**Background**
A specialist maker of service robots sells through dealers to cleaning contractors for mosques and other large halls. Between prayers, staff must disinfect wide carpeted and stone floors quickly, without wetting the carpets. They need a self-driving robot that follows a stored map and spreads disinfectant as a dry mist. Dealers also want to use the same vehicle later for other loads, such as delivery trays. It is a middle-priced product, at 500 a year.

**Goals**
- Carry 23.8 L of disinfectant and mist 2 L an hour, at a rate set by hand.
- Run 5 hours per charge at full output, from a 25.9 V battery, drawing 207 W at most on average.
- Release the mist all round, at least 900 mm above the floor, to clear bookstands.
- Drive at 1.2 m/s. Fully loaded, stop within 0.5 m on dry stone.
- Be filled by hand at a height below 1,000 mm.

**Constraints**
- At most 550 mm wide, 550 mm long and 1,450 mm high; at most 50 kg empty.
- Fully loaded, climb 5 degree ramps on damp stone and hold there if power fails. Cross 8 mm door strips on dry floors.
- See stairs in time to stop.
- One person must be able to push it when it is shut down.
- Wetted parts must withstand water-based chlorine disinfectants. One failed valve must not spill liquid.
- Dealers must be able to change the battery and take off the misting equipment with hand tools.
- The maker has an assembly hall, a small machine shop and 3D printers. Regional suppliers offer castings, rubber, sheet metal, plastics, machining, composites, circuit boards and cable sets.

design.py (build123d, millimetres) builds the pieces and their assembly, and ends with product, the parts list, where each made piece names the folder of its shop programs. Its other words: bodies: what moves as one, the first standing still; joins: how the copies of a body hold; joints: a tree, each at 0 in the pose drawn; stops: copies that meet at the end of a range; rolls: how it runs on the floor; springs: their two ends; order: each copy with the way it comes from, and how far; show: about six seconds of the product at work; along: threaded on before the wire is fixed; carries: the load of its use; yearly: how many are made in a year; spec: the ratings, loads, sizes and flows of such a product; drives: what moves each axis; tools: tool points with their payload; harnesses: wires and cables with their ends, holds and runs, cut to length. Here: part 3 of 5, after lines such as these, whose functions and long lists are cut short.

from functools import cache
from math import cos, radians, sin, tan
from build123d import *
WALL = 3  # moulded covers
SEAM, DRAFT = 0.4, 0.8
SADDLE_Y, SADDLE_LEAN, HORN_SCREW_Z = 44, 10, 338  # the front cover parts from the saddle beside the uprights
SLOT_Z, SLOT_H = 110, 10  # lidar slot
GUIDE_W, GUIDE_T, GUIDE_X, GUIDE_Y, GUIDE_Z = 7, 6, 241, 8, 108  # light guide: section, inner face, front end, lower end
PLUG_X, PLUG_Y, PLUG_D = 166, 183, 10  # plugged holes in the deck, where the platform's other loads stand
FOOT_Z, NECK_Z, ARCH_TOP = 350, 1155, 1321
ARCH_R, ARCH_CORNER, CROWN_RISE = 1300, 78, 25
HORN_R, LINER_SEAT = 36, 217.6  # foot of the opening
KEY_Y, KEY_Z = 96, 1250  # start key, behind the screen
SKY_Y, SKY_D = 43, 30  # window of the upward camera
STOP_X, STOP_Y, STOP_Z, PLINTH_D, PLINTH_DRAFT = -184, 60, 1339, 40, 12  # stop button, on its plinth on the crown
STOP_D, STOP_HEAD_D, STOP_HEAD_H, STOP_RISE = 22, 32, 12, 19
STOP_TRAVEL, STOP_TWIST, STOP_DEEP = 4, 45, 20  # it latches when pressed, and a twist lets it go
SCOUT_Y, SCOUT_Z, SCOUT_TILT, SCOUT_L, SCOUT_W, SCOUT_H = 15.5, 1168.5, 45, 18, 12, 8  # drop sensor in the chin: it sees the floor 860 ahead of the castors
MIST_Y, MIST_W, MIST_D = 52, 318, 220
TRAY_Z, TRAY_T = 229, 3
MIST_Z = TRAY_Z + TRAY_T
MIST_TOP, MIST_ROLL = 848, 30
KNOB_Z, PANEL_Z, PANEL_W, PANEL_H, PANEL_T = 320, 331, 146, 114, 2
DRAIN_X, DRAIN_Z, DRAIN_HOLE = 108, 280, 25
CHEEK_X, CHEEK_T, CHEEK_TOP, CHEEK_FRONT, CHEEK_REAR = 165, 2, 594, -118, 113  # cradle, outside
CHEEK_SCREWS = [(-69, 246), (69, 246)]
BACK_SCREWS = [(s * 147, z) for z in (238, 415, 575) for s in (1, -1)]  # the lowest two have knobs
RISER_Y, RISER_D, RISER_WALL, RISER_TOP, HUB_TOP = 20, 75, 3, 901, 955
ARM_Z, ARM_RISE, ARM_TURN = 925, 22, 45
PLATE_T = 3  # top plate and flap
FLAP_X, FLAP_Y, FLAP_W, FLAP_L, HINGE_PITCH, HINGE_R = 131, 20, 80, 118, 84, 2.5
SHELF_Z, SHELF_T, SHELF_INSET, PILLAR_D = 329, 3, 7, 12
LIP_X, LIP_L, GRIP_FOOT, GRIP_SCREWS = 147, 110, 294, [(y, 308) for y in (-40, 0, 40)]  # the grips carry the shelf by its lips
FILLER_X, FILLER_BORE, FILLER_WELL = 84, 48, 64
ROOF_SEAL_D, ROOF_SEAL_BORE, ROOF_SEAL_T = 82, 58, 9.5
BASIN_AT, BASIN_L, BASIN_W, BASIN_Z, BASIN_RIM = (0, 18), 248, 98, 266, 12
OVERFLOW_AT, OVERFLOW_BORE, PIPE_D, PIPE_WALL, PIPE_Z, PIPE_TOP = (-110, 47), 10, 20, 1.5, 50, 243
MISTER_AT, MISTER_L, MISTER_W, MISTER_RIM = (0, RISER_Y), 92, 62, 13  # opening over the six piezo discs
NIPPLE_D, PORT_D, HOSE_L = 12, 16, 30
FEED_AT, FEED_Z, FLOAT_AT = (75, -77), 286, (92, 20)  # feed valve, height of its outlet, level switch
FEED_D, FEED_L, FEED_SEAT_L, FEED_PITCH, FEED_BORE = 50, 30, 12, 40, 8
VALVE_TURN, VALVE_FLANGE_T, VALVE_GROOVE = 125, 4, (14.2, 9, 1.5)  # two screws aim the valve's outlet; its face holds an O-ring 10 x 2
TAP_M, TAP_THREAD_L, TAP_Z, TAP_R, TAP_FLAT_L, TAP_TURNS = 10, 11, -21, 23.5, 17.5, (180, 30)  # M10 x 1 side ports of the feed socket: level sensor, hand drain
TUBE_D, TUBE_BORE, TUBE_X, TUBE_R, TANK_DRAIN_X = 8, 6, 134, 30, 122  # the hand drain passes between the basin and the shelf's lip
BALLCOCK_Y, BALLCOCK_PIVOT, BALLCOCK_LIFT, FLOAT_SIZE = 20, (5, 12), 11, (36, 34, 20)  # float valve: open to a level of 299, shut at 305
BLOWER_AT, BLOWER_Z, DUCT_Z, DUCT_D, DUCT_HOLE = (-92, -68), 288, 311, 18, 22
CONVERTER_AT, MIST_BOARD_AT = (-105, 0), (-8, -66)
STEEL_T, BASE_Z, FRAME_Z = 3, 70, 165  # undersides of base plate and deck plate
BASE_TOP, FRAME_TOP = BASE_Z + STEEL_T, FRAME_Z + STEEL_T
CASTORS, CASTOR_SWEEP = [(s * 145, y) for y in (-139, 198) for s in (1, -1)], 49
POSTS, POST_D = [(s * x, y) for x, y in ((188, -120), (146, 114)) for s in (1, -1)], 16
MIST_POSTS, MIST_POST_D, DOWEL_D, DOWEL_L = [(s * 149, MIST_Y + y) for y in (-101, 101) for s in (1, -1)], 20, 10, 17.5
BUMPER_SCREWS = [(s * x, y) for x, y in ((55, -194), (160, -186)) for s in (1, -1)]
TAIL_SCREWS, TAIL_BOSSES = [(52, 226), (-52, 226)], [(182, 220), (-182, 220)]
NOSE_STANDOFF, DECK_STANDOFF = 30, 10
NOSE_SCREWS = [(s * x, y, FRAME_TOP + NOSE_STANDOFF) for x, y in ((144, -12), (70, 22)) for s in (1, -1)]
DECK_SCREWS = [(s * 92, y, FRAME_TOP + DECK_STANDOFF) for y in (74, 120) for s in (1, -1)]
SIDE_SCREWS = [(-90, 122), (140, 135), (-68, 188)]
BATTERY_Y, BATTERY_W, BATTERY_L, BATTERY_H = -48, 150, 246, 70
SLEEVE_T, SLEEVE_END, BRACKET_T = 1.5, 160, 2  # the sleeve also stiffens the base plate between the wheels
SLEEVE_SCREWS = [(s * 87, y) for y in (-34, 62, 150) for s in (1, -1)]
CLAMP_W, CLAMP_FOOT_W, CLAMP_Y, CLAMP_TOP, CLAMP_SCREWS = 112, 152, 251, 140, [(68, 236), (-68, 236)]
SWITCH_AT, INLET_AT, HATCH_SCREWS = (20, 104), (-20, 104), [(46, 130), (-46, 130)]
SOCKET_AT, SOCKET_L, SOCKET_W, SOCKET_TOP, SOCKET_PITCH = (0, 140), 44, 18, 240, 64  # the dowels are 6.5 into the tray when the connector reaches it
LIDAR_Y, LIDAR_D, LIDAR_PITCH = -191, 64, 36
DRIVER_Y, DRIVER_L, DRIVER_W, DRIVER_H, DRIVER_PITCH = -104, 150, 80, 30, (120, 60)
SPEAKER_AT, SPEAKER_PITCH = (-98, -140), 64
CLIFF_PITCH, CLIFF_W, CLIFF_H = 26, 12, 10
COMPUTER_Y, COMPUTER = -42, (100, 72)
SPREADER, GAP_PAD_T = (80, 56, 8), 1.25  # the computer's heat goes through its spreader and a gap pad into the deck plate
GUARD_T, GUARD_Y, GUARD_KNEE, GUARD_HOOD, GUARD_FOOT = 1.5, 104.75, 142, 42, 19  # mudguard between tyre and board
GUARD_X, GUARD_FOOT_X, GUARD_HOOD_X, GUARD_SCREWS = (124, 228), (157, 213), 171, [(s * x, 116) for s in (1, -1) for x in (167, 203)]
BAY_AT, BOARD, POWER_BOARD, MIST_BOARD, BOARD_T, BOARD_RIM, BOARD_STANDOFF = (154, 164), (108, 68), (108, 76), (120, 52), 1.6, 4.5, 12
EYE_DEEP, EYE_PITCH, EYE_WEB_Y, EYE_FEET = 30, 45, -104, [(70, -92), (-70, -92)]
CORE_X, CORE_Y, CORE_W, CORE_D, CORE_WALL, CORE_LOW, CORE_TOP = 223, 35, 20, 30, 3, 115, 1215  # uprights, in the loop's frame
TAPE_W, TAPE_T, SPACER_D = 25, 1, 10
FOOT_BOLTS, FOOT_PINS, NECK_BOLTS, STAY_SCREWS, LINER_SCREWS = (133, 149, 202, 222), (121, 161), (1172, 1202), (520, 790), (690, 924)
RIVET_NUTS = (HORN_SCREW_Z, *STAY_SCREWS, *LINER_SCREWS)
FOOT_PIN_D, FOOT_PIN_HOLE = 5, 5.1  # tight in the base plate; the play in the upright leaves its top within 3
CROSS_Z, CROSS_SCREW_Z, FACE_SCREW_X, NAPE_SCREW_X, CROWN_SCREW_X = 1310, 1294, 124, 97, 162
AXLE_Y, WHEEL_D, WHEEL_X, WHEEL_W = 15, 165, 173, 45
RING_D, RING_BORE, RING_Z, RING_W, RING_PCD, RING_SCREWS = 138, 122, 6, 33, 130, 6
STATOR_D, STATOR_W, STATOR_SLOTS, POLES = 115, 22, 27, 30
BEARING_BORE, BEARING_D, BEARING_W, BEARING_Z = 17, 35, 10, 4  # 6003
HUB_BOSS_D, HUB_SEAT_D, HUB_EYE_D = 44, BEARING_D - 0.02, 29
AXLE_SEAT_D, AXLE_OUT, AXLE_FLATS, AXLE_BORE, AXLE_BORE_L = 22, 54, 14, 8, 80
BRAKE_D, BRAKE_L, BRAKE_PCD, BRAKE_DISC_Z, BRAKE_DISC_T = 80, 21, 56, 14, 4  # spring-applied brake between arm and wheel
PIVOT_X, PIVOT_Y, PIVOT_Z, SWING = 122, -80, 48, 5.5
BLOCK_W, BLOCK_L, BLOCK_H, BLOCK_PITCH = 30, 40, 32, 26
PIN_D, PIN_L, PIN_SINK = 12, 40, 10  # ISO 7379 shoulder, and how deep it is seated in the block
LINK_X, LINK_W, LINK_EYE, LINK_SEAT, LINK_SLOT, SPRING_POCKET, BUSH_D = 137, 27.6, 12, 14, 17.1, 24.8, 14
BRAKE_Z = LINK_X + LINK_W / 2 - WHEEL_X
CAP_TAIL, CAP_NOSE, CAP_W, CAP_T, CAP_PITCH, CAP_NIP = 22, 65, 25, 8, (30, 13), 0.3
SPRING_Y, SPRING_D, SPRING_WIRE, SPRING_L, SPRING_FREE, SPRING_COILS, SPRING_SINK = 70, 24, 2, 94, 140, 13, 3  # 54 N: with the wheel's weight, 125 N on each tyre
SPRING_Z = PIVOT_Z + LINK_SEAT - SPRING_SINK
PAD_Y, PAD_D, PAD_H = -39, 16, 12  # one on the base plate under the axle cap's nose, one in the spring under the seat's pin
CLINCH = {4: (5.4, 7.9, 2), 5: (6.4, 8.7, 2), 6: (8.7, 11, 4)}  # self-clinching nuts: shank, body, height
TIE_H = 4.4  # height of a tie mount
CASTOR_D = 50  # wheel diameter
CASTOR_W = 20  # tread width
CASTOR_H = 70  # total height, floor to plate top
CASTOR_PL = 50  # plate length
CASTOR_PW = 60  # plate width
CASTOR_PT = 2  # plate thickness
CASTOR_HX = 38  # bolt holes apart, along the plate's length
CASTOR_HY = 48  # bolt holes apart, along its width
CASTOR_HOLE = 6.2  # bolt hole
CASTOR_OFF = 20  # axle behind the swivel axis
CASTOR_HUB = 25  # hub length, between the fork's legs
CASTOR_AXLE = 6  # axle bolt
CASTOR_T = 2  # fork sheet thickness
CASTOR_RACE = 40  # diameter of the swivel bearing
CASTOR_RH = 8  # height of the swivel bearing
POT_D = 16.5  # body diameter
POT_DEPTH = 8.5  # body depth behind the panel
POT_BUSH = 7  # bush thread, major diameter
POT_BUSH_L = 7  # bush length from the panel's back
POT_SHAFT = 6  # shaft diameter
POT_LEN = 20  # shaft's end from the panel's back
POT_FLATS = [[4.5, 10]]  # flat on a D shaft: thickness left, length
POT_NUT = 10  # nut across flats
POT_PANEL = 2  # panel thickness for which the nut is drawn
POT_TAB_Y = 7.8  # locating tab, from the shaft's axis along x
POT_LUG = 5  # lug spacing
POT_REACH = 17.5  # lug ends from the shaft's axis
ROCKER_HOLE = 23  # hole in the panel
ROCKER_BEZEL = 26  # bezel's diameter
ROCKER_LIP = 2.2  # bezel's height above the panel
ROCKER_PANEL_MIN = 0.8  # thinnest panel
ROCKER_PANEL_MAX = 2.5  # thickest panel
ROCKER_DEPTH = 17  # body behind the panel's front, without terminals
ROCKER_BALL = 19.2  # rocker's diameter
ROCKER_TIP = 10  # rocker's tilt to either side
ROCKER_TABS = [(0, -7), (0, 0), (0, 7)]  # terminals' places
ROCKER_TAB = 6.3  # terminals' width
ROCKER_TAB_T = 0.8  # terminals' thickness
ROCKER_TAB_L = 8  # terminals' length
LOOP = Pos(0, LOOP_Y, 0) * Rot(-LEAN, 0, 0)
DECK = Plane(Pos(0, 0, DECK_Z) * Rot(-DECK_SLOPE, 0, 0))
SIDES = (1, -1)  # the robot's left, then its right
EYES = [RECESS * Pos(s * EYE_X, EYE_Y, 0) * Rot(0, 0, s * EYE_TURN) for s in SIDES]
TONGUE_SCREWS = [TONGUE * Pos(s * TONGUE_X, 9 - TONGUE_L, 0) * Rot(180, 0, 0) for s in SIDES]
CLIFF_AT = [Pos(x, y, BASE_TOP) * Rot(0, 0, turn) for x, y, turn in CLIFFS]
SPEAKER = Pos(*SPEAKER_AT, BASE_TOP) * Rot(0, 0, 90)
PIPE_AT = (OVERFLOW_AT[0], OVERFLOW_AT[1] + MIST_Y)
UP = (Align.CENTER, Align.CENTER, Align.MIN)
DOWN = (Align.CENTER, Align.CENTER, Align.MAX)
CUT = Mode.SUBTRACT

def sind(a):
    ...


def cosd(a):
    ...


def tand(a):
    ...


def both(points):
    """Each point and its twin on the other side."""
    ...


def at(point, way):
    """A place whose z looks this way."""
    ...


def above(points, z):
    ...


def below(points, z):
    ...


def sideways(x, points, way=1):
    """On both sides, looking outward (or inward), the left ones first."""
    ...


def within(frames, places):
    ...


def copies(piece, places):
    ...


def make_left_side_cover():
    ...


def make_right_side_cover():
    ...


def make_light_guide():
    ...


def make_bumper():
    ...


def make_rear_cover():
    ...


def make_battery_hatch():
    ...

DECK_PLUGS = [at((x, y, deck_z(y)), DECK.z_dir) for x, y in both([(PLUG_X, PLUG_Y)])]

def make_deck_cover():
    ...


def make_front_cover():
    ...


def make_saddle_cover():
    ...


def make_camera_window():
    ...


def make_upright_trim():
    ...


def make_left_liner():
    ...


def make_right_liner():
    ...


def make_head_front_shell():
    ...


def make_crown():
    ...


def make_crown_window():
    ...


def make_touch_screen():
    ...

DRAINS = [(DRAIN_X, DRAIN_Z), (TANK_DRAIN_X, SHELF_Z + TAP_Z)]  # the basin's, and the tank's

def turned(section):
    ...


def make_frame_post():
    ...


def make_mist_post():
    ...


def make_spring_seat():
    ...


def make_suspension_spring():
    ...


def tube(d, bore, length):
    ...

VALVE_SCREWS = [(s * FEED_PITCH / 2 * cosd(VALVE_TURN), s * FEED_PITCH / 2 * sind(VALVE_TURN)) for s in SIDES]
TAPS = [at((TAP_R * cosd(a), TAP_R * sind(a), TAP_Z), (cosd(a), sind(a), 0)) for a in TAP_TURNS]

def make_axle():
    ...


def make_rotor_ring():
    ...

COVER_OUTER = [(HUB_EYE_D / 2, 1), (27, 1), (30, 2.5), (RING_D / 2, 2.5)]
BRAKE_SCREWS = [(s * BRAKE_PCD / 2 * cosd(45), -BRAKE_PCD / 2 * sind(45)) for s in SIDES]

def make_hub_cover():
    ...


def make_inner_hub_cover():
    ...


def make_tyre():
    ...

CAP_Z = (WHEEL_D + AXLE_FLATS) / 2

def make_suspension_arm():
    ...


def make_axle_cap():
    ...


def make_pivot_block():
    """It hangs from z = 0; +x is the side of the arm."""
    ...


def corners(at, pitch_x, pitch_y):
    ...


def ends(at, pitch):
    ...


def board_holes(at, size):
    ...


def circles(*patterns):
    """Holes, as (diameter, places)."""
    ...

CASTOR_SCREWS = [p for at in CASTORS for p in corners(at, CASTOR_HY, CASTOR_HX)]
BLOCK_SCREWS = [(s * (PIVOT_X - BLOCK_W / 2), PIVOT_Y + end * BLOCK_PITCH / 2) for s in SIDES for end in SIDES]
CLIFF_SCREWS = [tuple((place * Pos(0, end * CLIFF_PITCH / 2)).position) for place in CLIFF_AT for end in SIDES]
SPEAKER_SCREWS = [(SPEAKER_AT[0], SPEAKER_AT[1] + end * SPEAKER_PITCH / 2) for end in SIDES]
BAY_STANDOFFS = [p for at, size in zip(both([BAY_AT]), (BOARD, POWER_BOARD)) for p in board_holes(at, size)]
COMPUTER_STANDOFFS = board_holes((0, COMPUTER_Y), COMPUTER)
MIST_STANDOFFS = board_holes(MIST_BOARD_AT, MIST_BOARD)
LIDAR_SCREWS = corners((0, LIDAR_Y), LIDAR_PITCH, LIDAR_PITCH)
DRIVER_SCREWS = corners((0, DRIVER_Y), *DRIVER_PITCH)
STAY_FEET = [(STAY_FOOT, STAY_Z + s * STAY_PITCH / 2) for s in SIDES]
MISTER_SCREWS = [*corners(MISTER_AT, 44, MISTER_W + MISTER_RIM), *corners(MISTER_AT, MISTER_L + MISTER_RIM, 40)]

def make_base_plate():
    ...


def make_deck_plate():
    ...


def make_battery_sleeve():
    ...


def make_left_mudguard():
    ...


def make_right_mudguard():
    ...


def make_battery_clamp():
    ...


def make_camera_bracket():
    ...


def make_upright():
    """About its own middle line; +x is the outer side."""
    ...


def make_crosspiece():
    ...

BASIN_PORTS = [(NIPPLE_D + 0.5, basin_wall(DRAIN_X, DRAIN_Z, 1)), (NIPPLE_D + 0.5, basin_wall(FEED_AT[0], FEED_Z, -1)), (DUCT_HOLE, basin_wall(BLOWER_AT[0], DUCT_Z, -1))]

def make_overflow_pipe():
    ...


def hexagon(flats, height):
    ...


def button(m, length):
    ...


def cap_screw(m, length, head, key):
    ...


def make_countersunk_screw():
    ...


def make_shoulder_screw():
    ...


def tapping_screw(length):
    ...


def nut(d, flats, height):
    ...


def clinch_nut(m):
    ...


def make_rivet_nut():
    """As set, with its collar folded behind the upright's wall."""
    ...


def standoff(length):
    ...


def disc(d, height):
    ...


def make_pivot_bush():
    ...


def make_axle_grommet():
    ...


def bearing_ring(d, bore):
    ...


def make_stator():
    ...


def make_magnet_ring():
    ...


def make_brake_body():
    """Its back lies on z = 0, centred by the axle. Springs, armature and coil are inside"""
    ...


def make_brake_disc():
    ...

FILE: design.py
def make_hub_plug():
    r = HUB_EYE_D / 2 + 0.15
    return turned([(0, -1), (r + 2, -1), (r + 2, 0), (r, 0), (r, 1.9), (r - 0.5, 2.4), (r - 2, 2.4), (r - 2, 0), (0, 0)])


def cased(length, width, height, radius, m=0, screws=()):
    """A unit's housing on z = 0, with tapped holes in its underside."""
    with BuildPart() as case:
        with BuildSketch():
            RectangleRounded(length, width, radius)
        extrude(amount=height)
        if screws:
            extrude(circles((m, screws)), amount=2 * m, mode=CUT)
    return case.part


def finned(case, height, pitch, count):
    with BuildPart() as unit:
        add(case)
        with Locations((0, 0, height)):
            with GridLocations(pitch, 0, count, 1):
                Box(pitch / 2, 200, 10, mode=CUT)
    return unit.part


def make_battery():
    with BuildPart() as pack:
        add(cased(BATTERY_W, BATTERY_L, BATTERY_H, 5))
        chamfer(pack.faces().filter_by(Plane.XY).edges(), 2)
        with Locations((0, BATTERY_L / 2, BATTERY_H - 16)):
            Box(70, 24, 16, mode=CUT)  # grip
    return pack.part


def make_lidar():
    r, beam = LIDAR_D / 2, SLOT_Z - BASE_TOP
    with BuildPart() as lidar:
        add(turned([(0, 0), (r, 0), (r, beam - 12, 2), (r - 4, beam - 12), (r - 4, beam + 9, 3), (0, beam + 9)]))
        extrude(circles((3, corners((0, 0), LIDAR_PITCH, LIDAR_PITCH))), amount=6, mode=CUT)
    return lidar.part


def bare_board(size):
    with BuildPart() as board:
        Box(*size, BOARD_T, align=UP)
        with Locations(*board_holes((0, 0), size)):
            Hole(1.6)
    return board.part


def make_power_board():
    return bare_board(POWER_BOARD)


def make_controller_board():
    return bare_board(BOARD)


def make_mist_board():
    return bare_board(MIST_BOARD)


def make_computer():
    with BuildPart() as computer:
        add(bare_board(COMPUTER))
        Box(*SPREADER, align=DOWN)  # on the processor, which is underneath
        with Locations(*both([(COMPUTER[0] / 2 - 8, 0)])):
            Box(16, 54, 16, align=UP)  # USB sockets
        with Locations((0, COMPUTER[1] / 2 - 4)):
            Box(64, 8, 10, align=UP)  # supply, serial line and loudspeaker
    return computer.part


def make_loudspeaker():
    with BuildPart() as speaker:
        add([cased(SPEAKER_PITCH + 8, 10, 2, 4), cased(54, 24, 18, 4)])
        with Locations(*ends((0, 0), SPEAKER_PITCH)):
            Hole(1.7)
        with BuildSketch(Plane.XY.offset(18)):
            SlotOverall(46, 18)
        extrude(amount=-2, taper=45, mode=CUT)
    return speaker.part


def make_floor_sensor():
    with BuildPart() as sensor:
        add([cased(8, CLIFF_PITCH + 8, 2, 3), cased(CLIFF_W, 18, CLIFF_H, 2)])
        Cylinder(3.5, 2, mode=CUT)  # window
        with GridLocations(0, CLIFF_PITCH, 1, 2):
            Hole(1.7)
    return sensor.part


def make_drop_sensor():
    with BuildPart() as sensor:
        add(cased(SCOUT_L, SCOUT_W, SCOUT_H, 1))
        with Locations(*ends((0, 0), 7)):
            Cylinder(2.5, 1, mode=CUT)  # sender and receiver
    return sensor.part


def make_depth_camera():
    with BuildPart() as camera:
        add(cased(90, 25, 25, 12, 3, ends((0, 0), EYE_PITCH)))
        with Locations((-25, 0, 25), (0, 0, 25), (25, 0, 25)):
            Cylinder(4.5, 2, mode=CUT)
    return camera.part


def make_upward_camera():
    with BuildPart() as camera:
        add(Pos(0, 4, 0) * cased(34, 30, 14, 3, 3, ends((0, -4), 22)))
        with Locations((0, SKY_Y - CORE_Y, 14)):
            Cylinder(8, 16, align=UP)
    return camera.part


def make_deck_socket():
    with BuildPart() as socket:
        add([cased(SOCKET_PITCH + 12, SOCKET_W, 3, 2), cased(SOCKET_L, SOCKET_W, SOCKET_TOP - FRAME_TOP, 3)])
        chamfer(socket.edges().group_by(Axis.Z)[-1], 2)
        with Locations(*ends((0, 0), SOCKET_PITCH)):
            Hole(2.5)
    return socket.part


def make_mist_plug():
    """A hood that closes the tray's cut-out from above."""
    with BuildPart() as plug:
        add([cased(SOCKET_PITCH + 12, SOCKET_W, 3, 2), cased(SOCKET_L + 10, SOCKET_W + 10, 20, 5)])
        add(cased(SOCKET_L + 2, SOCKET_W + 2, SOCKET_TOP - MIST_Z + 1, 3), mode=CUT)
        with Locations(*ends((0, 0), SOCKET_PITCH)):
            Hole(2.5)
    return plug.part


def make_charge_socket():
    return turned([(0, -8), (8, -8), (8, -2), (9.5, -2), (9.5, 0), (8, 0), (8, 11), (6.5, 11), (6.5, 2), (0, 2)])


def make_charge_cap():
    return turned([(0, 0), (5.2, 0), (5.2, -6), (6, -6), (7, -5), (7, 0), (11, 0), (11, 3, 1), (0, 3)])


def make_start_key():
    return turned([(0, -14), (9.5, -14), (9.5, 0), (12, 0), (12, 1.5), (10.5, 3), (8, 3), (7, 2.4), (0, 2.4)])


def make_stop_body():
    r, bezel = STOP_D / 2, STOP_HEAD_D / 2 + 1
    return turned([(0, -STOP_DEEP), (r - 1, -STOP_DEEP), (r - 1, -12), (r, -12), (r, 0), (bezel, 0), (bezel, 1.5, 0.8), (8.1, 1.5), (8.1, -10), (0, -10)])


def make_stop_button():
    r, under = STOP_HEAD_D / 2, STOP_RISE - STOP_HEAD_H
    with BuildPart() as mushroom:
        add(turned([(0, STOP_TRAVEL - 10), (8, STOP_TRAVEL - 10), (8, under), (r, under), (r, STOP_RISE - 2, 2), (r / 2, STOP_RISE, 20), (0, STOP_RISE)]))
        with PolarLocations(r + 1.5, 12):
            Cylinder(2.5, STOP_RISE, align=UP, mode=CUT)  # flutes for the fingers
    return mushroom.part


def make_atomiser():
    with BuildPart() as unit:
        add(Pos(*MISTER_AT, -8) * cased(MISTER_L + 2 * MISTER_RIM, MISTER_W + 2 * MISTER_RIM, 8, 10 + MISTER_RIM))
        add(Pos(*MISTER_AT, -8) * Rot(180, 0, 0) * finned(cased(MISTER_L - 4, MISTER_W - 2, 18, 4), 18, 7, 11))
        extrude(circles((4, MISTER_SCREWS)), amount=-6, mode=CUT)  # blind, so that no liquid passes the screws
        with Locations(MISTER_AT):
            with GridLocations(28, 28, 3, 2):
                Cylinder(10, 2, mode=CUT)  # piezo discs
    return unit.part


def make_blower():
    rise, nose = BLOWER_Z - MIST_Z, BASIN_AT[1] - BASIN_W / 2 - BLOWER_AT[1] + 5
    axis, duct = Plane((0, 0, rise), z_dir=(0, 1, 0)), Plane((0, 0, DUCT_Z - MIST_Z), z_dir=(1, 0, 0))
    with BuildPart() as blower:
        add([cased(48, 24, rise - 20, 3, 4, ends((0, 0), 36)), axis.offset(-15) * disc(66, 30), duct * disc(DUCT_D - 0.1, nose)])
        add([axis.offset(-13) * disc(62, 26), axis * disc(34, 15), duct * disc(DUCT_D - 3, nose)], mode=CUT)  # volute, inlet, outlet
        with BuildSketch(axis.offset(-13)):  # impeller
            Circle(10)
            with PolarLocations(21, 16):
                Rectangle(7, 1, rotation=25)
        extrude(amount=18)
    return blower.part


def make_duct_grommet():
    bore, waist = DUCT_D / 2 - 0.3, DUCT_HOLE / 2
    return turned([(bore, -WALL - 3), (waist - 0.5, -WALL - 3), (waist + 0.9, -WALL), (waist, -WALL), (waist, 0), (waist + 3, 0), (waist + 3, 2, 1), (bore, 2)])


def make_feed_valve():
    """Its flange is screwed up against the feed socket."""
    drop, (d, bore, deep) = SHELF_Z - FEED_L - FEED_Z, VALVE_GROOVE
    outlet = Plane((0, 0, -drop), z_dir=(0, 1, 0))
    with BuildPart() as valve:
        with BuildSketch():
            SlotOverall(FEED_D, 12, rotation=VALVE_TURN)
            Circle(11)
            add(circles((4.5, VALVE_SCREWS)), mode=CUT)
        extrude(amount=-VALVE_FLANGE_T)
        add(outlet * turned([(0, 0), (4.1, 0), (4.1, 16), (4.6, 16), (3.7, 21), (0, 21)]))
        Box(20, 16, drop + 10, align=DOWN)
        with Locations((10, 0, -drop - 3)):
            Box(30, 22, 26, align=(Align.MIN, Align.CENTER, Align.CENTER))  # coil
        add([Pos(0, 0, -drop - 4) * disc(7, drop + 4), outlet * disc(6, 21), Pos(0, 0, -deep) * tube(d, bore, deep)], mode=CUT)
    return valve.part


def make_float_valve_body():
    """It is the nut of the feed nipple, whose axis is y. Its seat looks up, beside the float's pivot."""
    axis, (x, z) = Plane((0, 0, 0), z_dir=(0, 1, 0)), BALLCOCK_PIVOT
    with BuildPart() as body:
        add([axis * hexagon(16, 9), axis * disc(12, BALLCOCK_Y + 8)])
        with Locations((0, BALLCOCK_Y, 0)):
            Cone(4.5, 2.3, z - 2, align=UP)
            with Locations(Pos(x, 0, z) * Rot(0, -BALLCOCK_LIFT, 0)):
                Box(20, 9, 4, mode=CUT)  # the seat is square to the shut lever
            with Locations((x - 1, -6), (x - 1, 6)):
                Box(7, 2, z + 2.5, align=UP)
            with Locations(Plane((x, 0, z), z_dir=(0, 1, 0))):
                Cylinder(0.95, 12)
            Cylinder(2, z - 2, align=UP, mode=CUT)
        add([axis * disc(NIPPLE_D, 8.5), axis * disc(6, BALLCOCK_Y + 3)], mode=CUT)
    return body.part


def make_float():
    """The float and its lever, whose short end carries the seal."""
    x, z = BALLCOCK_PIVOT
    with BuildPart() as lever:
        with Locations((x, BALLCOCK_Y, z)):
            with Locations((4 + FLOAT_SIZE[0] / 2, 2, -2)):
                Box(*FLOAT_SIZE, align=UP)
            fillet(lever.edges(), 3)
            Box(17, 9, 4)
            with Locations(Plane.XZ):
                Cylinder(1, 12, mode=CUT)
    return lever.part


def tap_stud(bore):
    """M10 x 1, with the collar that holds its seal, and a hexagon."""
    with BuildPart() as stud:
        add([turned([(0, -9), (TAP_M / 2, -9), (TAP_M / 2, 0), (7.5, 0), (7.5, 2.5), (0, 2.5)]), Pos(0, 0, 2.5) * hexagon(14, 5.5)])
        Cylinder(bore / 2, 20, mode=CUT)
    return stud.part


def make_level_sensor():
    with BuildPart() as sensor:
        add([tap_stud(3), turned([(0, 8), (8, 8), (8, 24, 1.5), (0, 24)])])
    return sensor.part


def make_tube_fitting():
    with BuildPart() as fitting:
        add([tap_stud(TUBE_BORE), Pos(0, 0, 8) * disc(13, 10)])
        add(Pos(0, 0, 3) * disc(TUBE_D, 15), mode=CUT)
    return fitting.part


def make_drain_tube():
    """From the feed socket's fitting to the coupling in the back."""
    (x, y), a = FEED_AT, TAP_TURNS[1]
    start, end = (x + (TAP_R + 3) * cosd(a), y + (TAP_R + 3) * sind(a)), CHEEK_REAR - 5
    with BuildPart() as hose:
        with BuildLine() as way:
            FilletPolyline(start, (TUBE_X, y + (TUBE_X - x) * tand(a)), (TUBE_X, end - 46), (TANK_DRAIN_X, end - 24), (TANK_DRAIN_X, end), radius=TUBE_R)
        with BuildSketch(Plane(start, z_dir=(cosd(a), sind(a), 0))):
            Circle(TUBE_D / 2)
            Circle(TUBE_BORE / 2, mode=CUT)
        sweep(path=way.wire())
    return hose.part


def make_tank_coupling():
    r, bore = PORT_D / 2, TUBE_BORE / 2
    return turned([
        (bore, -5), (TUBE_D / 2, -5), (TUBE_D / 2, -20), (6.5, -20), (6.5, -8), (11, -8), (11, 0), (r, 0), (r, 9), (r - 1, 9), (r - 1, 18), (5, 18), (5, 6),
        (0, 6), (0, 0), (bore, 0)])


def make_level_switch():
    with BuildPart() as switch:
        add(turned([(0, 0), (PORT_D / 2, 0), (PORT_D / 2, 16), (3, 16), (3, 19), (6.8, 19), (6.8, 31), (3, 31), (3, 38), (0, 38)]))
        add(hexagon(22, -6))
    return switch.part


def make_hose_nipple():
    with BuildPart() as nipple:
        add(turned([(3, -10), (NIPPLE_D / 2, -10), (NIPPLE_D / 2, 1), (4.1, 1), (4.1, 14), (4.6, 14), (3.7, 19), (3, 19)]))
        add(nut(8, 16, 5))
    return nipple.part


def make_drain_elbow():
    """Its mouth, toward +x, stands 1.5 over the basin's floor: a hose that hangs from the coupling siphons the basin empty"""
    with BuildPart() as elbow:
        add(turned([(NIPPLE_D / 2, 0), (8, 0), (8, 17), (0, 17), (0, 15.5), (4, 15.5), (4, 8.5), (NIPPLE_D / 2, 8.5)]))
        with Locations(Plane.YZ * Pos(0, 12)):
            with Locations((0, 0, 5)):
                Cylinder(4.5, DRAIN_Z - BASIN_Z - WALL - 6.5, align=UP)
            Cylinder(3, 12, align=UP, mode=CUT)
    return elbow.part


def make_drain_coupling():
    r = PORT_D / 2
    with BuildPart() as coupling:
        add(turned([(3, -22), (3.7, -22), (4.6, -17), (4.1, -17), (4.1, -8), (11, -8), (11, 0), (r, 0), (r, 9), (r - 1, 9), (r - 1, 18), (5, 18), (5, 6), (0, 6), (0, 0), (3, 0)]))
    return coupling.part


def make_drain_cap():
    """Its sealed inner face lies on z = 0, against the coupling's mouth"""
    r = PORT_D / 2 - 1
    return turned([(r, -8), (r + 3, -8), (r + 3, 3, 1), (0, 3), (0, 0), (r, 0)])


def make_filler_cap():
    r = FILLER_BORE / 2
    with BuildPart() as cap:
        add(turned([(0, 0), (r - 2, 0), (r - 2, -9), (r - 1, -9), (r + 0.2, -6), (r + 0.2, 0), (r + 4, 0), (r + 4, 2, 1), (0, 2)]))
        Box(40, 4, 9, align=UP)  # grip
        with Locations((0, 12)):
            Hole(1)  # vent
    return cap.part


def hinge_leaf(fixed):
    """The pin lies along y. The fixed leaf, toward +x, has the outer knuckles and the pin."""
    with BuildPart() as leaf:
        Box(12, 20, HINGE_R, align=(Align.MIN if fixed else Align.MAX, Align.CENTER, Align.MAX))
        with Locations(Plane.XZ):
            Cylinder(HINGE_R, 20)
            with Locations(*([(0, 0, 0)] if fixed else [(0, 0, -9), (0, 0, 9)])):
                Cylinder(HINGE_R + 0.2, 9.2, mode=CUT)
            Cylinder(0.95 if fixed else 1, 20, mode=Mode.ADD if fixed else CUT)
    return leaf.part


def make_tie_mount():
    with BuildPart() as mount:
        add([cased(19, 19, 1.5, 2), cased(9, 9, TIE_H, 1)])
        with Locations((0, 0, 1.5)):
            Box(4, 19, 1.7, align=UP, mode=CUT)
            Box(19, 4, 1.7, align=UP, mode=CUT)
    return mount.part


def make_cradle_buffer():
    return turned([(2, 0), (6, 0), (6, 20, 3), (0, 20), (0, 8), (2, 8)])


def make_back_knob():
    with BuildPart() as knob:
        add(turned([(0, -6), (1.6, -6), (2, -5.6), (2, 0), (6, 0), (6, 5), (14, 8, 2), (14, 19, 5), (0, 19)]))
        with PolarLocations(15.5, 12):
            Cylinder(2.5, 20, align=UP, mode=CUT)
    return knob.part


def make_deck_plug():
    r = PLUG_D / 2
    return turned([(0, -WALL - 2.5), (r - 1, -WALL - 2.5), (r + 1, -WALL), (r + 0.55, -WALL), (r + 0.55, 0), (r + 3, 0), (r + 3, 1.5, 1), (0, 1.5)])


def make_castor_plate():
    with BuildPart() as plate:
        with Locations((0, 0, -CASTOR_PT / 2)):
            Box(CASTOR_PL, CASTOR_PW, CASTOR_PT)
        fillet(plate.edges().filter_by(Axis.Z), 2.5 * CASTOR_PT)
        with GridLocations(CASTOR_HX, CASTOR_HY, 2, 2):
            Hole(CASTOR_HOLE / 2)
        with Locations((0, 0, -CASTOR_PT)):  # upper ball race
            Cone(0.36 * CASTOR_RACE, 0.46 * CASTOR_RACE, 0.45 * CASTOR_RH, rotation=(180, 0, 0), align=UP)
        floor = CASTOR_PT + CASTOR_RH + CASTOR_T
        with Locations((0, 0, -floor / 2 - 0.2)):  # king pin, riveted under the fork
            Cylinder(CASTOR_AXLE / 2 + 1, floor + 0.4)
        with Locations((0, 0, -floor - 0.2)):
            Cone(0.8 * CASTOR_AXLE + 1, 0.6 * CASTOR_AXLE, 0.3 * CASTOR_AXLE, rotation=(180, 0, 0), align=UP)
        Cylinder(0.8 * CASTOR_AXLE, CASTOR_PT, mode=CUT)  # the pin's head lies sunk in the plate
    return plate.part

def make_castor_fork():
    top, axle = -CASTOR_PT - CASTOR_RH, CASTOR_D / 2 - CASTOR_H
    with BuildPart() as fork:
        with BuildSketch(Plane.YZ):  # bent sheet: a crown and two legs
            with Locations((0, top - CASTOR_H)):
                RectangleRounded(CASTOR_HUB + 2 * CASTOR_T, 2 * CASTOR_H, 2.5 * CASTOR_T)
                RectangleRounded(CASTOR_HUB, 2 * CASTOR_H - 2 * CASTOR_T, 1.5 * CASTOR_T, mode=CUT)
        extrude(amount=2 * CASTOR_D, both=True)
        with BuildSketch(Plane.XZ):  # outline from the side
            with Locations((-CASTOR_OFF, axle)):
                Circle(1.3 * CASTOR_AXLE)
            with Locations((0, top - CASTOR_RH / 2)):
                Rectangle(CASTOR_RACE, CASTOR_RH)
            make_hull()
        extrude(amount=CASTOR_D, both=True, mode=Mode.INTERSECT)
        with Locations((0, 0, top)):  # lower ball race
            Cone(CASTOR_RACE / 2, 0.46 * CASTOR_RACE, 0.5 * CASTOR_RH, align=UP)
        with Locations((0, 0, top)):
            Cylinder(CASTOR_AXLE / 2 + 1.1, 3 * CASTOR_RH, mode=CUT)
        with Locations(Location((-CASTOR_OFF, 0, axle), (90, 0, 0))):
            Cylinder(CASTOR_AXLE / 2, CASTOR_HUB + 2 * CASTOR_T + 1.6 * CASTOR_AXLE)
        for side in (-1, 1):  # bolt head and nut
            with BuildSketch(Plane((-CASTOR_OFF, side * (CASTOR_HUB / 2 + CASTOR_T), axle), (1, 0, 0), (0, side, 0))):
                RegularPolygon(0.8 * CASTOR_AXLE, 6, major_radius=False)
            extrude(amount=0.65 * CASTOR_AXLE)
    return fork.part


def make_castor_wheel():
    with BuildPart() as wheel:
        with Locations(Location((-CASTOR_OFF, 0, CASTOR_D / 2 - CASTOR_H), (90, 0, 0))):
            Cylinder(CASTOR_D / 2, CASTOR_W)
        fillet(wheel.edges().filter_by(GeomType.CIRCLE), 0.16 * CASTOR_W)
        for side in (-1, 1):
            with Locations(Location((-CASTOR_OFF, side * CASTOR_W / 2, CASTOR_D / 2 - CASTOR_H), (90, 0, 0))):
                Cylinder(0.38 * CASTOR_D, 0.06 * CASTOR_W, mode=CUT)  # the rim lies in from the tread
                Cylinder(0.33 * CASTOR_D, 0.6 * CASTOR_W, mode=CUT)
        with Locations(Location((-CASTOR_OFF, 0, CASTOR_D / 2 - CASTOR_H), (90, 0, 0))):
            Cylinder(0.9 * CASTOR_AXLE + 2, CASTOR_HUB - 0.4)
            Cylinder(CASTOR_AXLE / 2 + 0.1, 2 * CASTOR_HUB, mode=CUT)
    return wheel.part


def make_pot_body():
    with BuildPart() as body:
        with Locations((0, 0, -POT_DEPTH / 2)):
            Cylinder(POT_D / 2, POT_DEPTH)
        fillet(body.edges().sort_by(Axis.Z)[0], 0.8)
        with Locations((0, -POT_REACH / 2 + 2.5, -2.6)):  # the track's board, with the lugs riveted on
            Box(3 * POT_LUG - 1, POT_REACH - 5, 1.4)
        with Locations(*[(x, -POT_REACH / 2, -3.55) for x in (-POT_LUG, 0, POT_LUG)]):
            Box(2.2, POT_REACH, 0.5)
        with Locations(*[(x, 1 - POT_REACH, -3.55) for x in (-POT_LUG, 0, POT_LUG)]):
            Cylinder(0.6, 1, mode=CUT)
        with Locations((0, 0, POT_BUSH_L / 2)):
            Cylinder(POT_BUSH / 2, POT_BUSH_L)
        chamfer(body.edges().sort_by(Axis.Z)[-1], 0.3)
        with Locations((POT_TAB_Y, 0, 0.5)):
            Box(0.9, 2.4, 2)  # bent from the front plate
        with Locations((0, 0, -1.5)):
            Cylinder(POT_SHAFT / 2 + 0.06, POT_BUSH_L + 2, align=UP, mode=CUT)
    return body.part


def make_pot_shaft():
    with BuildPart() as shaft:
        with Locations((0, 0, POT_LEN / 2 - 0.7)):
            Cylinder(POT_SHAFT / 2, POT_LEN + 1.4)
        chamfer(shaft.edges().sort_by(Axis.Z)[-1], 0.5)
        for thick, length in POT_FLATS:
            with Locations((0, thick - POT_SHAFT / 2 + 5, POT_LEN - length / 2)):
                Box(10, 10, length, mode=CUT)
    return shaft.part


def make_pot_nut():
    with BuildPart() as nut:
        with BuildSketch(Plane.XY.offset(POT_PANEL)):
            Circle(POT_NUT / 2 + 0.8)  # washer
        extrude(amount=0.5)
        with BuildSketch(Plane.XY.offset(POT_PANEL + 0.5)):
            RegularPolygon(POT_NUT / 2, 6, major_radius=False)
        extrude(amount=2)
        with Locations((0, 0, POT_PANEL)):
            Cylinder(POT_BUSH / 2 + 0.03, 10, mode=CUT)
    return nut.part


def make_rocker_body():
    r, down = ROCKER_HOLE / 2 - 0.15, (Align.CENTER, Align.CENTER, Align.MAX)
    with BuildPart() as body:
        Cylinder(ROCKER_BEZEL / 2, ROCKER_LIP, align=UP)
        fillet(body.edges().group_by(Axis.Z)[-1], ROCKER_LIP / 2)
        Cylinder(r, ROCKER_DEPTH, align=down)
        with BuildSketch(Plane.XZ):
            for s in (-1, 1):
                with BuildLine():
                    Polyline((s * (r - 1), -ROCKER_PANEL_MIN), (s * (r + 0.15), -ROCKER_PANEL_MIN), (s * (r + 0.9), -ROCKER_PANEL_MAX - 0.4), (s * (r - 0.2), -ROCKER_DEPTH + 1), (s * (r - 1), -ROCKER_DEPTH + 1), close=True)
                make_face()
        extrude(amount=2.5, both=True)  # sprung wings: their slope grips the hole's back edge at any panel thickness
        Sphere(ROCKER_BALL / 2 + 0.2, mode=CUT)  # the seat that the rocker tips in
        with Locations(*[(x, y, 0.5 - ROCKER_DEPTH) for x, y in ROCKER_TABS]):
            Box(ROCKER_TAB, ROCKER_TAB_T, ROCKER_TAB_L + 0.5, align=down)
        with Locations(*[Location((x, y, 3 - ROCKER_DEPTH - ROCKER_TAB_L), (90, 0, 0)) for x, y in ROCKER_TABS]):
            Cylinder(ROCKER_TAB / 6, 2, mode=CUT)
    return body.part


def make_rocker_rocker():
    r, up = ROCKER_BALL / 2, ROCKER_LIP - 0.2
    with BuildPart() as rocker:
        with Locations(Location((0, 0, 0), (ROCKER_TIP, 0, 0))):
            Sphere(r)  # a ball cut to a rocker, so that it tips in its seat without a gap
            with Locations((0, 0, -r / 2)):
                Box(2 * r, 2 * r, r, align=(Align.CENTER, Align.CENTER, Align.MAX), mode=CUT)
            for side, align in ((1, Align.MIN), (-1, Align.MAX)):
                with Locations(Location((0, 0, up), (side * ROCKER_TIP, 0, 0))):
                    Box(3 * r, 3 * r, 2 * r, align=(Align.CENTER, align, Align.MIN), mode=CUT)
    return rocker.part


# ======== Places

MIST = Pos(0, MIST_Y, 0)
CASTOR_AT = [Pos(x, y, BASE_Z) * Rot(0, 0, -90) for x, y in CASTORS]
HUBS = [Plane((s * WHEEL_X, AXLE_Y, WHEEL_D / 2), (0, s, 0), (s, 0, 0)).location for s in SIDES]
HUB_SIDES = within(HUBS, [Pos(0, 0, 0), Pos(0, 0, WHEEL_W) * Rot(180, 0, 0)])
LINKS = [Plane((s * LINK_X, PIVOT_Y, PIVOT_Z), (0, 1, 0), (1, 0, 0)).location for s in SIDES]
BRAKES = within(HUBS, [Pos(0, 0, BRAKE_Z)])
CAPS = [Pos(s * LINK_X, AXLE_Y, CAP_Z) * Rot(0, 0, -90) for s in SIDES]
SPRINGS, PADS = both([(LINK_X, SPRING_Y)]), both([(LINK_X, PAD_Y)])
SEAT_Z = SPRING_Z + SPRING_L
SWITCH = Plane((SWITCH_AT[0], CLAMP_Y, SWITCH_AT[1]), (1, 0, 0), (0, 1, 0)).location
INLET = at((INLET_AT[0], CLAMP_Y - 2, INLET_AT[1]), (0, 1, 0))
KEY = LOOP * at((0, KEY_Y, KEY_Z), (0, 1, 0))
STOP = LOOP * Pos(STOP_X, STOP_Y, STOP_Z)
DIAL = MIST * Pos(0, -MIST_D / 2, KNOB_Z) * Rot(90, 0, 0)
RISER = MIST * Pos(0, RISER_Y, 0)
NOZZLE = RISER * Pos(0, 0, RISER_TOP) * Rot(0, 0, ARM_TURN)
HINGE_Z = MIST_TOP + PLATE_T + HINGE_R
HINGES = [MIST * Pos(FLAP_X, FLAP_Y + s * HINGE_PITCH / 2, HINGE_Z) for s in SIDES]
NIPPLES = [MIST * place * Pos(0, 0, 0.15) for _, place in BASIN_PORTS[:2]]  # their seals take up the draft of the wall
DRAIN, TANK_DRAIN = (MIST * at((x, CHEEK_REAR, z), (0, 1, 0)) for x, z in DRAINS)
HOSES = within(NIPPLES, [Pos(0, 0, 5.5)])
ELBOW = Plane((NIPPLES[0] * Pos(0, 0, -WALL - 0.3)).position, x_dir=(0, 0, -1), z_dir=(0, -1, 0)).location
FEED = MIST * Pos(*FEED_AT, 0)
VALVE = FEED * Pos(0, 0, SHELF_Z - FEED_L)
GAUGE, DRAIN_TAP = within([FEED * Pos(0, 0, SHELF_Z)], TAPS)
BALLCOCK = Pos((NIPPLES[1] * Pos(0, 0, -WALL - 0.3)).position)
BACK_AT = [MIST * at((x, CHEEK_REAR + CHEEK_T, z), (0, 1, 0)) for x, z in BACK_SCREWS]
ROOF_SEALS = within([MIST], above([(0, RISER_Y), (FILLER_X, FLAP_Y)], MIST_TOP - PLATE_T - ROOF_SEAL_T))
LED_L, LED_Y = 140, 96
LEDS = [DECK.location * Pos(s * (GUIDE_X - 1), LED_Y, -WALL - SEAM - GUIDE_W / 2) for s in SIDES]
TIE_MOUNTS = [
    *sideways(BATTERY_W / 2 + 0.5 + SLEEVE_T, [(85, 128), (-10, 128), (-28, 100)]), *above(both([(125, 121), (125, 45)]), FRAME_TOP), *below([(0, 145)], FRAME_Z),
    *above([(100, -145)], BASE_TOP), *below([(-112, -52)], FRAME_Z), *within([MIST], above([(70, 5), (100, -40)], MIST_Z)), *above([(-145, 215)], BASE_TOP), *below(both([(125, 123)]), FRAME_Z)]
CROSS_FRONT, CROSS_REAR = CORE_Y - CORE_D / 2, CORE_Y + CORE_D / 2 + STEEL_T
FEET = [(CORE_Y, z) for z in FOOT_BOLTS]
CLINCHED = [  # thread, sheet, places on its far face
    (6, "Base plate", above(CASTOR_SCREWS, BASE_TOP)),
    (4, "Base plate", above(BUMPER_SCREWS, BASE_TOP)),
    (4, "Base plate", below(SLEEVE_SCREWS + CLAMP_SCREWS, BASE_Z)),
    (4, "Deck plate", below(NOSE_SCREWS + DECK_SCREWS + EYE_FEET + ends(SOCKET_AT, SOCKET_PITCH), FRAME_Z)),
    (4, "Battery clamp", [at((x, CLAMP_Y - BRACKET_T, z), (0, -1, 0)) for x, z in HATCH_SCREWS]),
    (4, "Crosspiece", [LOOP * at((s * NAPE_SCREW_X, CROSS_REAR - STEEL_T, CROSS_SCREW_Z), (0, -1, 0)) for s in SIDES]),
    (4, "Mist tray", below(ends(SOCKET_AT, SOCKET_PITCH), TRAY_Z)),
]
for s, cheek in zip(SIDES, ("Left cheek", "Right cheek")):
    CLINCHED += [
        *[(6, plate, [LOOP * at((s * (CORE_X - STEEL_T), *foot), (-s, 0, 0)) for foot in feet]) for plate, feet in (("Base plate", FEET[:2]), ("Deck plate", FEET[2:]))],
        (4, "Tank shelf", [MIST * at((s * (LIP_X - SHELF_T), y, z), (-s, 0, 0)) for y, z in GRIP_SCREWS]),
        (5, "Crosspiece", [LOOP * at((s * (CORE_X + CORE_W - CORE_WALL - STEEL_T), CORE_Y, z), (-s, 0, 0)) for z in NECK_BOLTS]),
        (4, "Mist tray", [MIST * at((s * (CHEEK_X - CHEEK_T - TRAY_T), y, z), (-s, 0, 0)) for y, z in CHEEK_SCREWS]),
        (4, cheek, [MIST * at((x, CHEEK_REAR - CHEEK_T, z), (0, -1, 0)) for x, z in BACK_SCREWS if s * x > 0]),
        (4, cheek, [MIST * at((s * (CHEEK_X - CHEEK_T), y, z), (-s, 0, 0)) for y, z in STAY_FEET]),
    ]
CLINCH_AT = {m: [place for size, _, places in CLINCHED if size == m for place in places] for m in CLINCH}

if __name__ == "__main__":
    assembly = Compound(children=[
        Pos(0, 0, 0) * make_base_plate(),  # Base plate-1
        *copies(tube(4.2, 3, BOARD_STANDOFF), above(BAY_STANDOFFS, BASE_Z) + above(COMPUTER_STANDOFFS, FRAME_Z) + within([MIST], above(MIST_STANDOFFS, TRAY_Z))),  # Board standoff
        *copies(clinch_nut(4), CLINCH_AT[4]),  # Clinch nut M4
        *copies(clinch_nut(5), CLINCH_AT[5]),  # Clinch nut M5
        *copies(clinch_nut(6), CLINCH_AT[6]),  # Clinch nut M6
        *copies(make_castor_plate(), CASTOR_AT),  # Castor plate
        *copies(make_castor_fork(), CASTOR_AT),  # Castor fork
        *copies(make_castor_wheel(), CASTOR_AT),  # Castor wheel
        *copies(button(6, 10), below(CASTOR_SCREWS, BASE_Z - CASTOR_PT)),  # Castor screw
        *copies(make_axle(), HUBS),  # Axle
        *copies(make_axle_grommet(), within(HUBS, [Pos(0, 0, -AXLE_OUT)])),  # Axle grommet
        *copies(make_stator(), HUBS),  # Hub motor stator
        *copies(tube(60, 34, 3.5), within(HUBS, [Pos(0, 0, 16.5)])),  # Encoder sensor
        *copies(tube(52, HUB_BOSS_D + 0.1, 8), within(HUBS, [Pos(0, 0, RING_Z + 1.5)])),  # Encoder ring
        *copies(bearing_ring(22.8, BEARING_BORE), within(HUB_SIDES, [Pos(0, 0, BEARING_Z)])),  # Wheel bearing inner ring
        *copies(bearing_ring(BEARING_D, 23), within(HUB_SIDES, [Pos(0, 0, BEARING_Z)])),  # Wheel bearing outer ring
        *copies(make_inner_hub_cover(), HUBS),  # Inner hub cover
        *copies(make_hub_cover(), HUB_SIDES[1::2]),  # Hub cover
        *copies(make_rotor_ring(), within(HUBS, [Pos(0, 0, RING_Z)])),  # Rotor ring
        *copies(make_magnet_ring(), within(HUBS, [Pos(0, 0, (WHEEL_W - STATOR_W) / 2 - 1)])),  # Hub motor rotor magnets
        *copies(make_tyre(), within(HUBS, [Pos(0, 0, WHEEL_W / 2)])),  # Tyre
        *copies(button(4, 10), within(HUB_SIDES, [p * Pos(0, 0, COVER_OUTER[-1][1]) * Rot(180, 0, 0) for p in PolarLocations(RING_PCD / 2, RING_SCREWS)])),  # Hub screw
        *copies(make_hub_plug(), within(HUB_SIDES[1::2], [Pos(0, 0, 1)])),  # Hub plug
        *copies(make_brake_body(), BRAKES),  # Brake body
        *copies(make_brake_disc(), within(BRAKES, [Pos(0, 0, BRAKE_DISC_Z)])),  # Brake disc
        *copies(cap_screw(4, 35, 7, 3), within(BRAKES, below(BRAKE_SCREWS, -LINK_W))),  # Brake screw
        *copies(make_suspension_arm(), LINKS),  # Suspension arm
        *copies(make_pivot_bush(), within(LINKS, [at((0, 0, s * LINK_W / 2), (0, 0, s)) for s in SIDES])),  # Pivot bush
        *copies(make_axle_cap(), CAPS),  # Axle cap
        *copies(cap_screw(6, 20, 10, 5), within(CAPS, above(corners((0, 0), *CAP_PITCH), CAP_T))),  # Axle screw
        *copies(make_pivot_block(), [Pos(s * (PIVOT_X - BLOCK_W / 2), PIVOT_Y, BASE_Z) * Rot(0, 0, 90 - 90 * s) for s in SIDES]),  # Pivot block
        *copies(make_shoulder_screw(), sideways(PIVOT_X - PIN_SINK, [(PIVOT_Y, PIVOT_Z)])),  # Pivot screw
        *copies(disc(PAD_D, PAD_H), above(PADS, BASE_TOP) + above(SPRINGS, SPRING_Z)),  # Stop pad
        *copies(make_suspension_spring(), above(SPRINGS, SPRING_Z)),  # Suspension spring
        *copies(make_spring_seat(), above(SPRINGS, SEAT_Z)),  # Spring seat
        *copies(nut(8, 13, 4), below(SPRINGS, FRAME_Z) + above(SPRINGS, FRAME_TOP)),  # Preload nut
        *copies(make_frame_post(), above(POSTS, BASE_TOP)),  # Frame post
        Pos(0, 0, 0) * make_deck_plate(),  # Deck plate-1
        *copies(make_mist_post(), above(MIST_POSTS, FRAME_TOP)),  # Mist post
        *copies(button(6, 12), above(BLOCK_SCREWS, BASE_TOP) + below(POSTS, BASE_Z) + below(MIST_POSTS, FRAME_Z) + above(POSTS, FRAME_TOP)),  # Frame screw
        Pos(0, 0, 0) * make_left_mudguard(),  # Left mudguard-1
        Pos(0, 0, 0) * make_right_mudguard(),  # Right mudguard-1
        *copies(button(4, 6), above(GUARD_SCREWS, BASE_TOP + GUARD_T)),  # Mudguard screw
        Pos(0, 0, 0) * make_battery_sleeve(),  # Battery sleeve-1
        *copies(button(4, 8), above(SLEEVE_SCREWS, BASE_TOP + SLEEVE_T)),  # Sleeve screw
        Pos(0, BATTERY_Y + BATTERY_L / 2, BASE_TOP) * make_battery(),  # Battery-1
        Pos(0, 0, 0) * make_battery_clamp(),  # Battery clamp-1
        *copies(button(4, 8), above(CLAMP_SCREWS, BASE_TOP + 2)),  # Battery clamp screw
        SWITCH * make_rocker_body(),  # Main switch body-1
        SWITCH * make_rocker_rocker(),  # Main switch rocker-1
        INLET * make_charge_socket(),  # Charge socket-1
        INLET * Pos(0, 0, 2) * nut(16, 19, 3),  # Charge socket nut-1
        INLET * Pos(0, 0, 11) * make_charge_cap(),  # Charge cap-1
        Pos(0, DRIVER_Y, BASE_TOP) * cased(DRIVER_L, DRIVER_W, DRIVER_H, 3, 4, corners((0, 0), *DRIVER_PITCH)),  # Wheel driver-1
        *copies(button(4, 8), below(DRIVER_SCREWS, BASE_Z)),  # Driver screw
        Pos(0, LIDAR_Y, BASE_TOP) * make_lidar(),  # Lidar-1
        *copies(button(3, 8), below(LIDAR_SCREWS, BASE_Z)),  # Lidar screw
        SPEAKER * make_loudspeaker(),  # Loudspeaker-1
        *copies(button(3, 6), above(SPEAKER_SCREWS, BASE_TOP + 2)),  # Loudspeaker screw
        *copies(make_floor_sensor(), CLIFF_AT),  # Floor sensor
        *copies(button(3, 6), above(CLIFF_SCREWS, BASE_TOP + 2)),  # Floor sensor screw
        Pos(-BAY_AT[0], BAY_AT[1], BASE_Z + BOARD_STANDOFF) * make_power_board(),  # Power board-1
        Pos(*BAY_AT, BASE_Z + BOARD_STANDOFF) * make_controller_board(),  # Controller board-1
        Pos(0, COMPUTER_Y, FRAME_Z + BOARD_STANDOFF) * make_computer(),  # Computer-1
        Pos(0, COMPUTER_Y, FRAME_TOP) * cased(*SPREADER[:2], GAP_PAD_T, 2),  # Gap pad-1
        MIST * Pos(*MIST_BOARD_AT, TRAY_Z + BOARD_STANDOFF) * make_mist_board(),  # Mist board-1
        *copies(button(3, 6), within(above(BAY_STANDOFFS, BASE_Z) + above(COMPUTER_STANDOFFS, FRAME_Z) + within([MIST], above(MIST_STANDOFFS, TRAY_Z)), [Pos(0, 0, BOARD_STANDOFF + BOARD_T)])),  # Board screw
        Pos(0, 0, 0) * make_camera_bracket(),  # Camera bracket-1
        *copies(make_depth_camera(), within(EYES, [Pos(0, 0, -EYE_DEEP)])),  # Depth camera
        *copies(button(3, 6), within(EYES, below(ends((0, 0), EYE_PITCH), -EYE_DEEP - 2))),  # Depth camera screw
        *copies(button(4, 8), above(EYE_FEET, FRAME_TOP + 2)),  # Bracket screw
        Pos(*SOCKET_AT, FRAME_TOP) * make_deck_socket(),  # Deck socket-1
        Pos(*SOCKET_AT, MIST_Z) * make_mist_plug(),  # Mist plug-1
        *copies(button(4, 8), above(ends(SOCKET_AT, SOCKET_PITCH), FRAME_TOP + 3) + above(ends(SOCKET_AT, SOCKET_PITCH), MIST_Z + 3)),  # Connector screw
        *copies(standoff(NOSE_STANDOFF), above(NOSE_SCREWS, FRAME_TOP)),  # Long standoff
        *copies(standoff(DECK_STANDOFF), above(DECK_SCREWS, FRAME_TOP)),  # Short standoff
        *copies(make_tie_mount(), TIE_MOUNTS),  # Tie mount
        Pos(0, 0, 0) * make_left_side_cover(),  # Left side cover-1
        Pos(0, 0, 0) * make_right_side_cover(),  # Right side cover-1
        *copies(tapping_screw(13), sideways(CORE_X - STEEL_T, SIDE_SCREWS, -1)),  # Side cover screw
        *copies(make_light_guide(), [Plane.YZ.offset(x).location for x in (GUIDE_X, -GUIDE_X - GUIDE_T)]),  # Light guide
        *copies(Box(2, LED_L, 5), LEDS),  # LED strip
        Pos(0, 0, 0) * make_bumper(),  # Bumper-1
        Pos(0, 0, 0) * make_rear_cover(),  # Rear cover-1
        *copies(button(4, 8), below(BUMPER_SCREWS, BASE_Z - WALL)),  # Skirt screw
        *copies(button(4, 6), below(TAIL_SCREWS, BASE_Z - WALL)),  # Tail screw
        *copies(tapping_screw(13), above(TAIL_BOSSES, BASE_TOP)),  # Rear cover screw
        Pos(0, 0, 0) * make_front_cover(),  # Front cover-1
        *copies(make_countersunk_screw(), within([LOOP], sideways(LINER_SEAT, [(CORE_Y, HORN_SCREW_Z)], -1))),  # Front cover screw
        *copies(tapping_screw(13), within(TONGUE_SCREWS, [Pos(0, 0, STEEL_T / 2)])),  # Tongue screw
        Pos(0, 0, 0) * make_saddle_cover(),  # Saddle cover-1
        *copies(make_camera_window(), EYES),  # Camera window
        Pos(0, 0, 0) * make_deck_cover(),  # Deck cover-1
        *copies(make_deck_plug(), DECK_PLUGS),  # Deck plug
        Pos(*PIPE_AT, PIPE_Z) * make_overflow_pipe(),  # Overflow pipe-1
        *copies(button(4, 8), [Pos(x, y, z + WALL) for x, y, z in NOSE_SCREWS + DECK_SCREWS]),  # Deck screw
        Pos(0, 0, 0) * make_battery_hatch(),  # Battery hatch-1
        *copies(button(4, 8), [at((x, CLAMP_Y + WALL, z), (0, 1, 0)) for x, z in HATCH_SCREWS]),  # Hatch screw
        *copies(make_upright(), [LOOP * Pos(s * (CORE_X + CORE_W / 2), CORE_Y, 0) * Rot(0, 0, 90 - 90 * s) for s in SIDES]),  # Upright
        *copies(make_rivet_nut(), within([LOOP], sideways(CORE_X, [(CORE_Y, z) for z in RIVET_NUTS], -1))),  # Rivet nut
        *copies(tube(SPACER_D, 6.4, CORE_W - CORE_WALL), within([LOOP], sideways(CORE_X + CORE_WALL, FEET))),  # Upright spacer
        *copies(button(6, 30), within([LOOP], sideways(CORE_X + CORE_W, FEET))),  # Upright screw
        *copies(disc(FOOT_PIN_D, 10), within([LOOP], sideways(CORE_X - STEEL_T - 1, [(CORE_Y, z) for z in FOOT_PINS]))),  # Upright pin
        *copies(Box(TAPE_T, TAPE_W, NECK_Z - FOOT_Z, align=UP), within([LOOP], above(both([(CORE_X + CORE_W + TAPE_T / 2, CORE_Y)]), FOOT_Z))),  # Trim tape
        *copies(make_upright_trim(), [LOOP * Pos(0, 0, FOOT_Z), LOOP * Pos(0, 0, NECK_Z) * Rot(0, 180, 0)]),  # Upright trim
        LOOP * make_left_liner(),  # Left liner-1
        LOOP * make_right_liner(),  # Right liner-1
        *copies(make_countersunk_screw(), within([LOOP], sideways(LINER_SEAT, [(CORE_Y, z) for z in LINER_SCREWS], -1))),  # Liner screw
        LOOP * make_crosspiece(),  # Crosspiece-1
        *copies(button(5, 8), within([LOOP], sideways(CORE_X + CORE_W, [(CORE_Y, z) for z in NECK_BOLTS]))),  # Crosspiece screw
        LOOP * Pos(0, CORE_Y, CROSS_Z + STEEL_T / 2) * make_upward_camera(),  # Upward camera-1
        *copies(button(3, 8), within([LOOP], below(ends((0, CORE_Y), 22), CROSS_Z - STEEL_T / 2))),  # Upward camera screw
        LOOP * make_crown(),  # Crown-1
        LOOP * Pos(0, SKY_Y, ARCH_TOP + CROWN_RISE) * make_crown_window(),  # Crown window-1
        STOP * make_stop_body(),  # Emergency stop body-1
        STOP * make_stop_button(),  # Emergency stop button-1
        STOP * Pos(0, 0, -WALL - 3) * nut(STOP_D, 25, 3),  # Emergency stop nut-1
        *copies(tapping_screw(13), within([LOOP], below(both([(CROWN_SCREW_X, CORE_Y)]), CROSS_Z - STEEL_T / 2))),  # Crown screw
        LOOP * make_head_front_shell(),  # Head front shell-1
        LOOP * make_touch_screen(),  # Touch screen-1
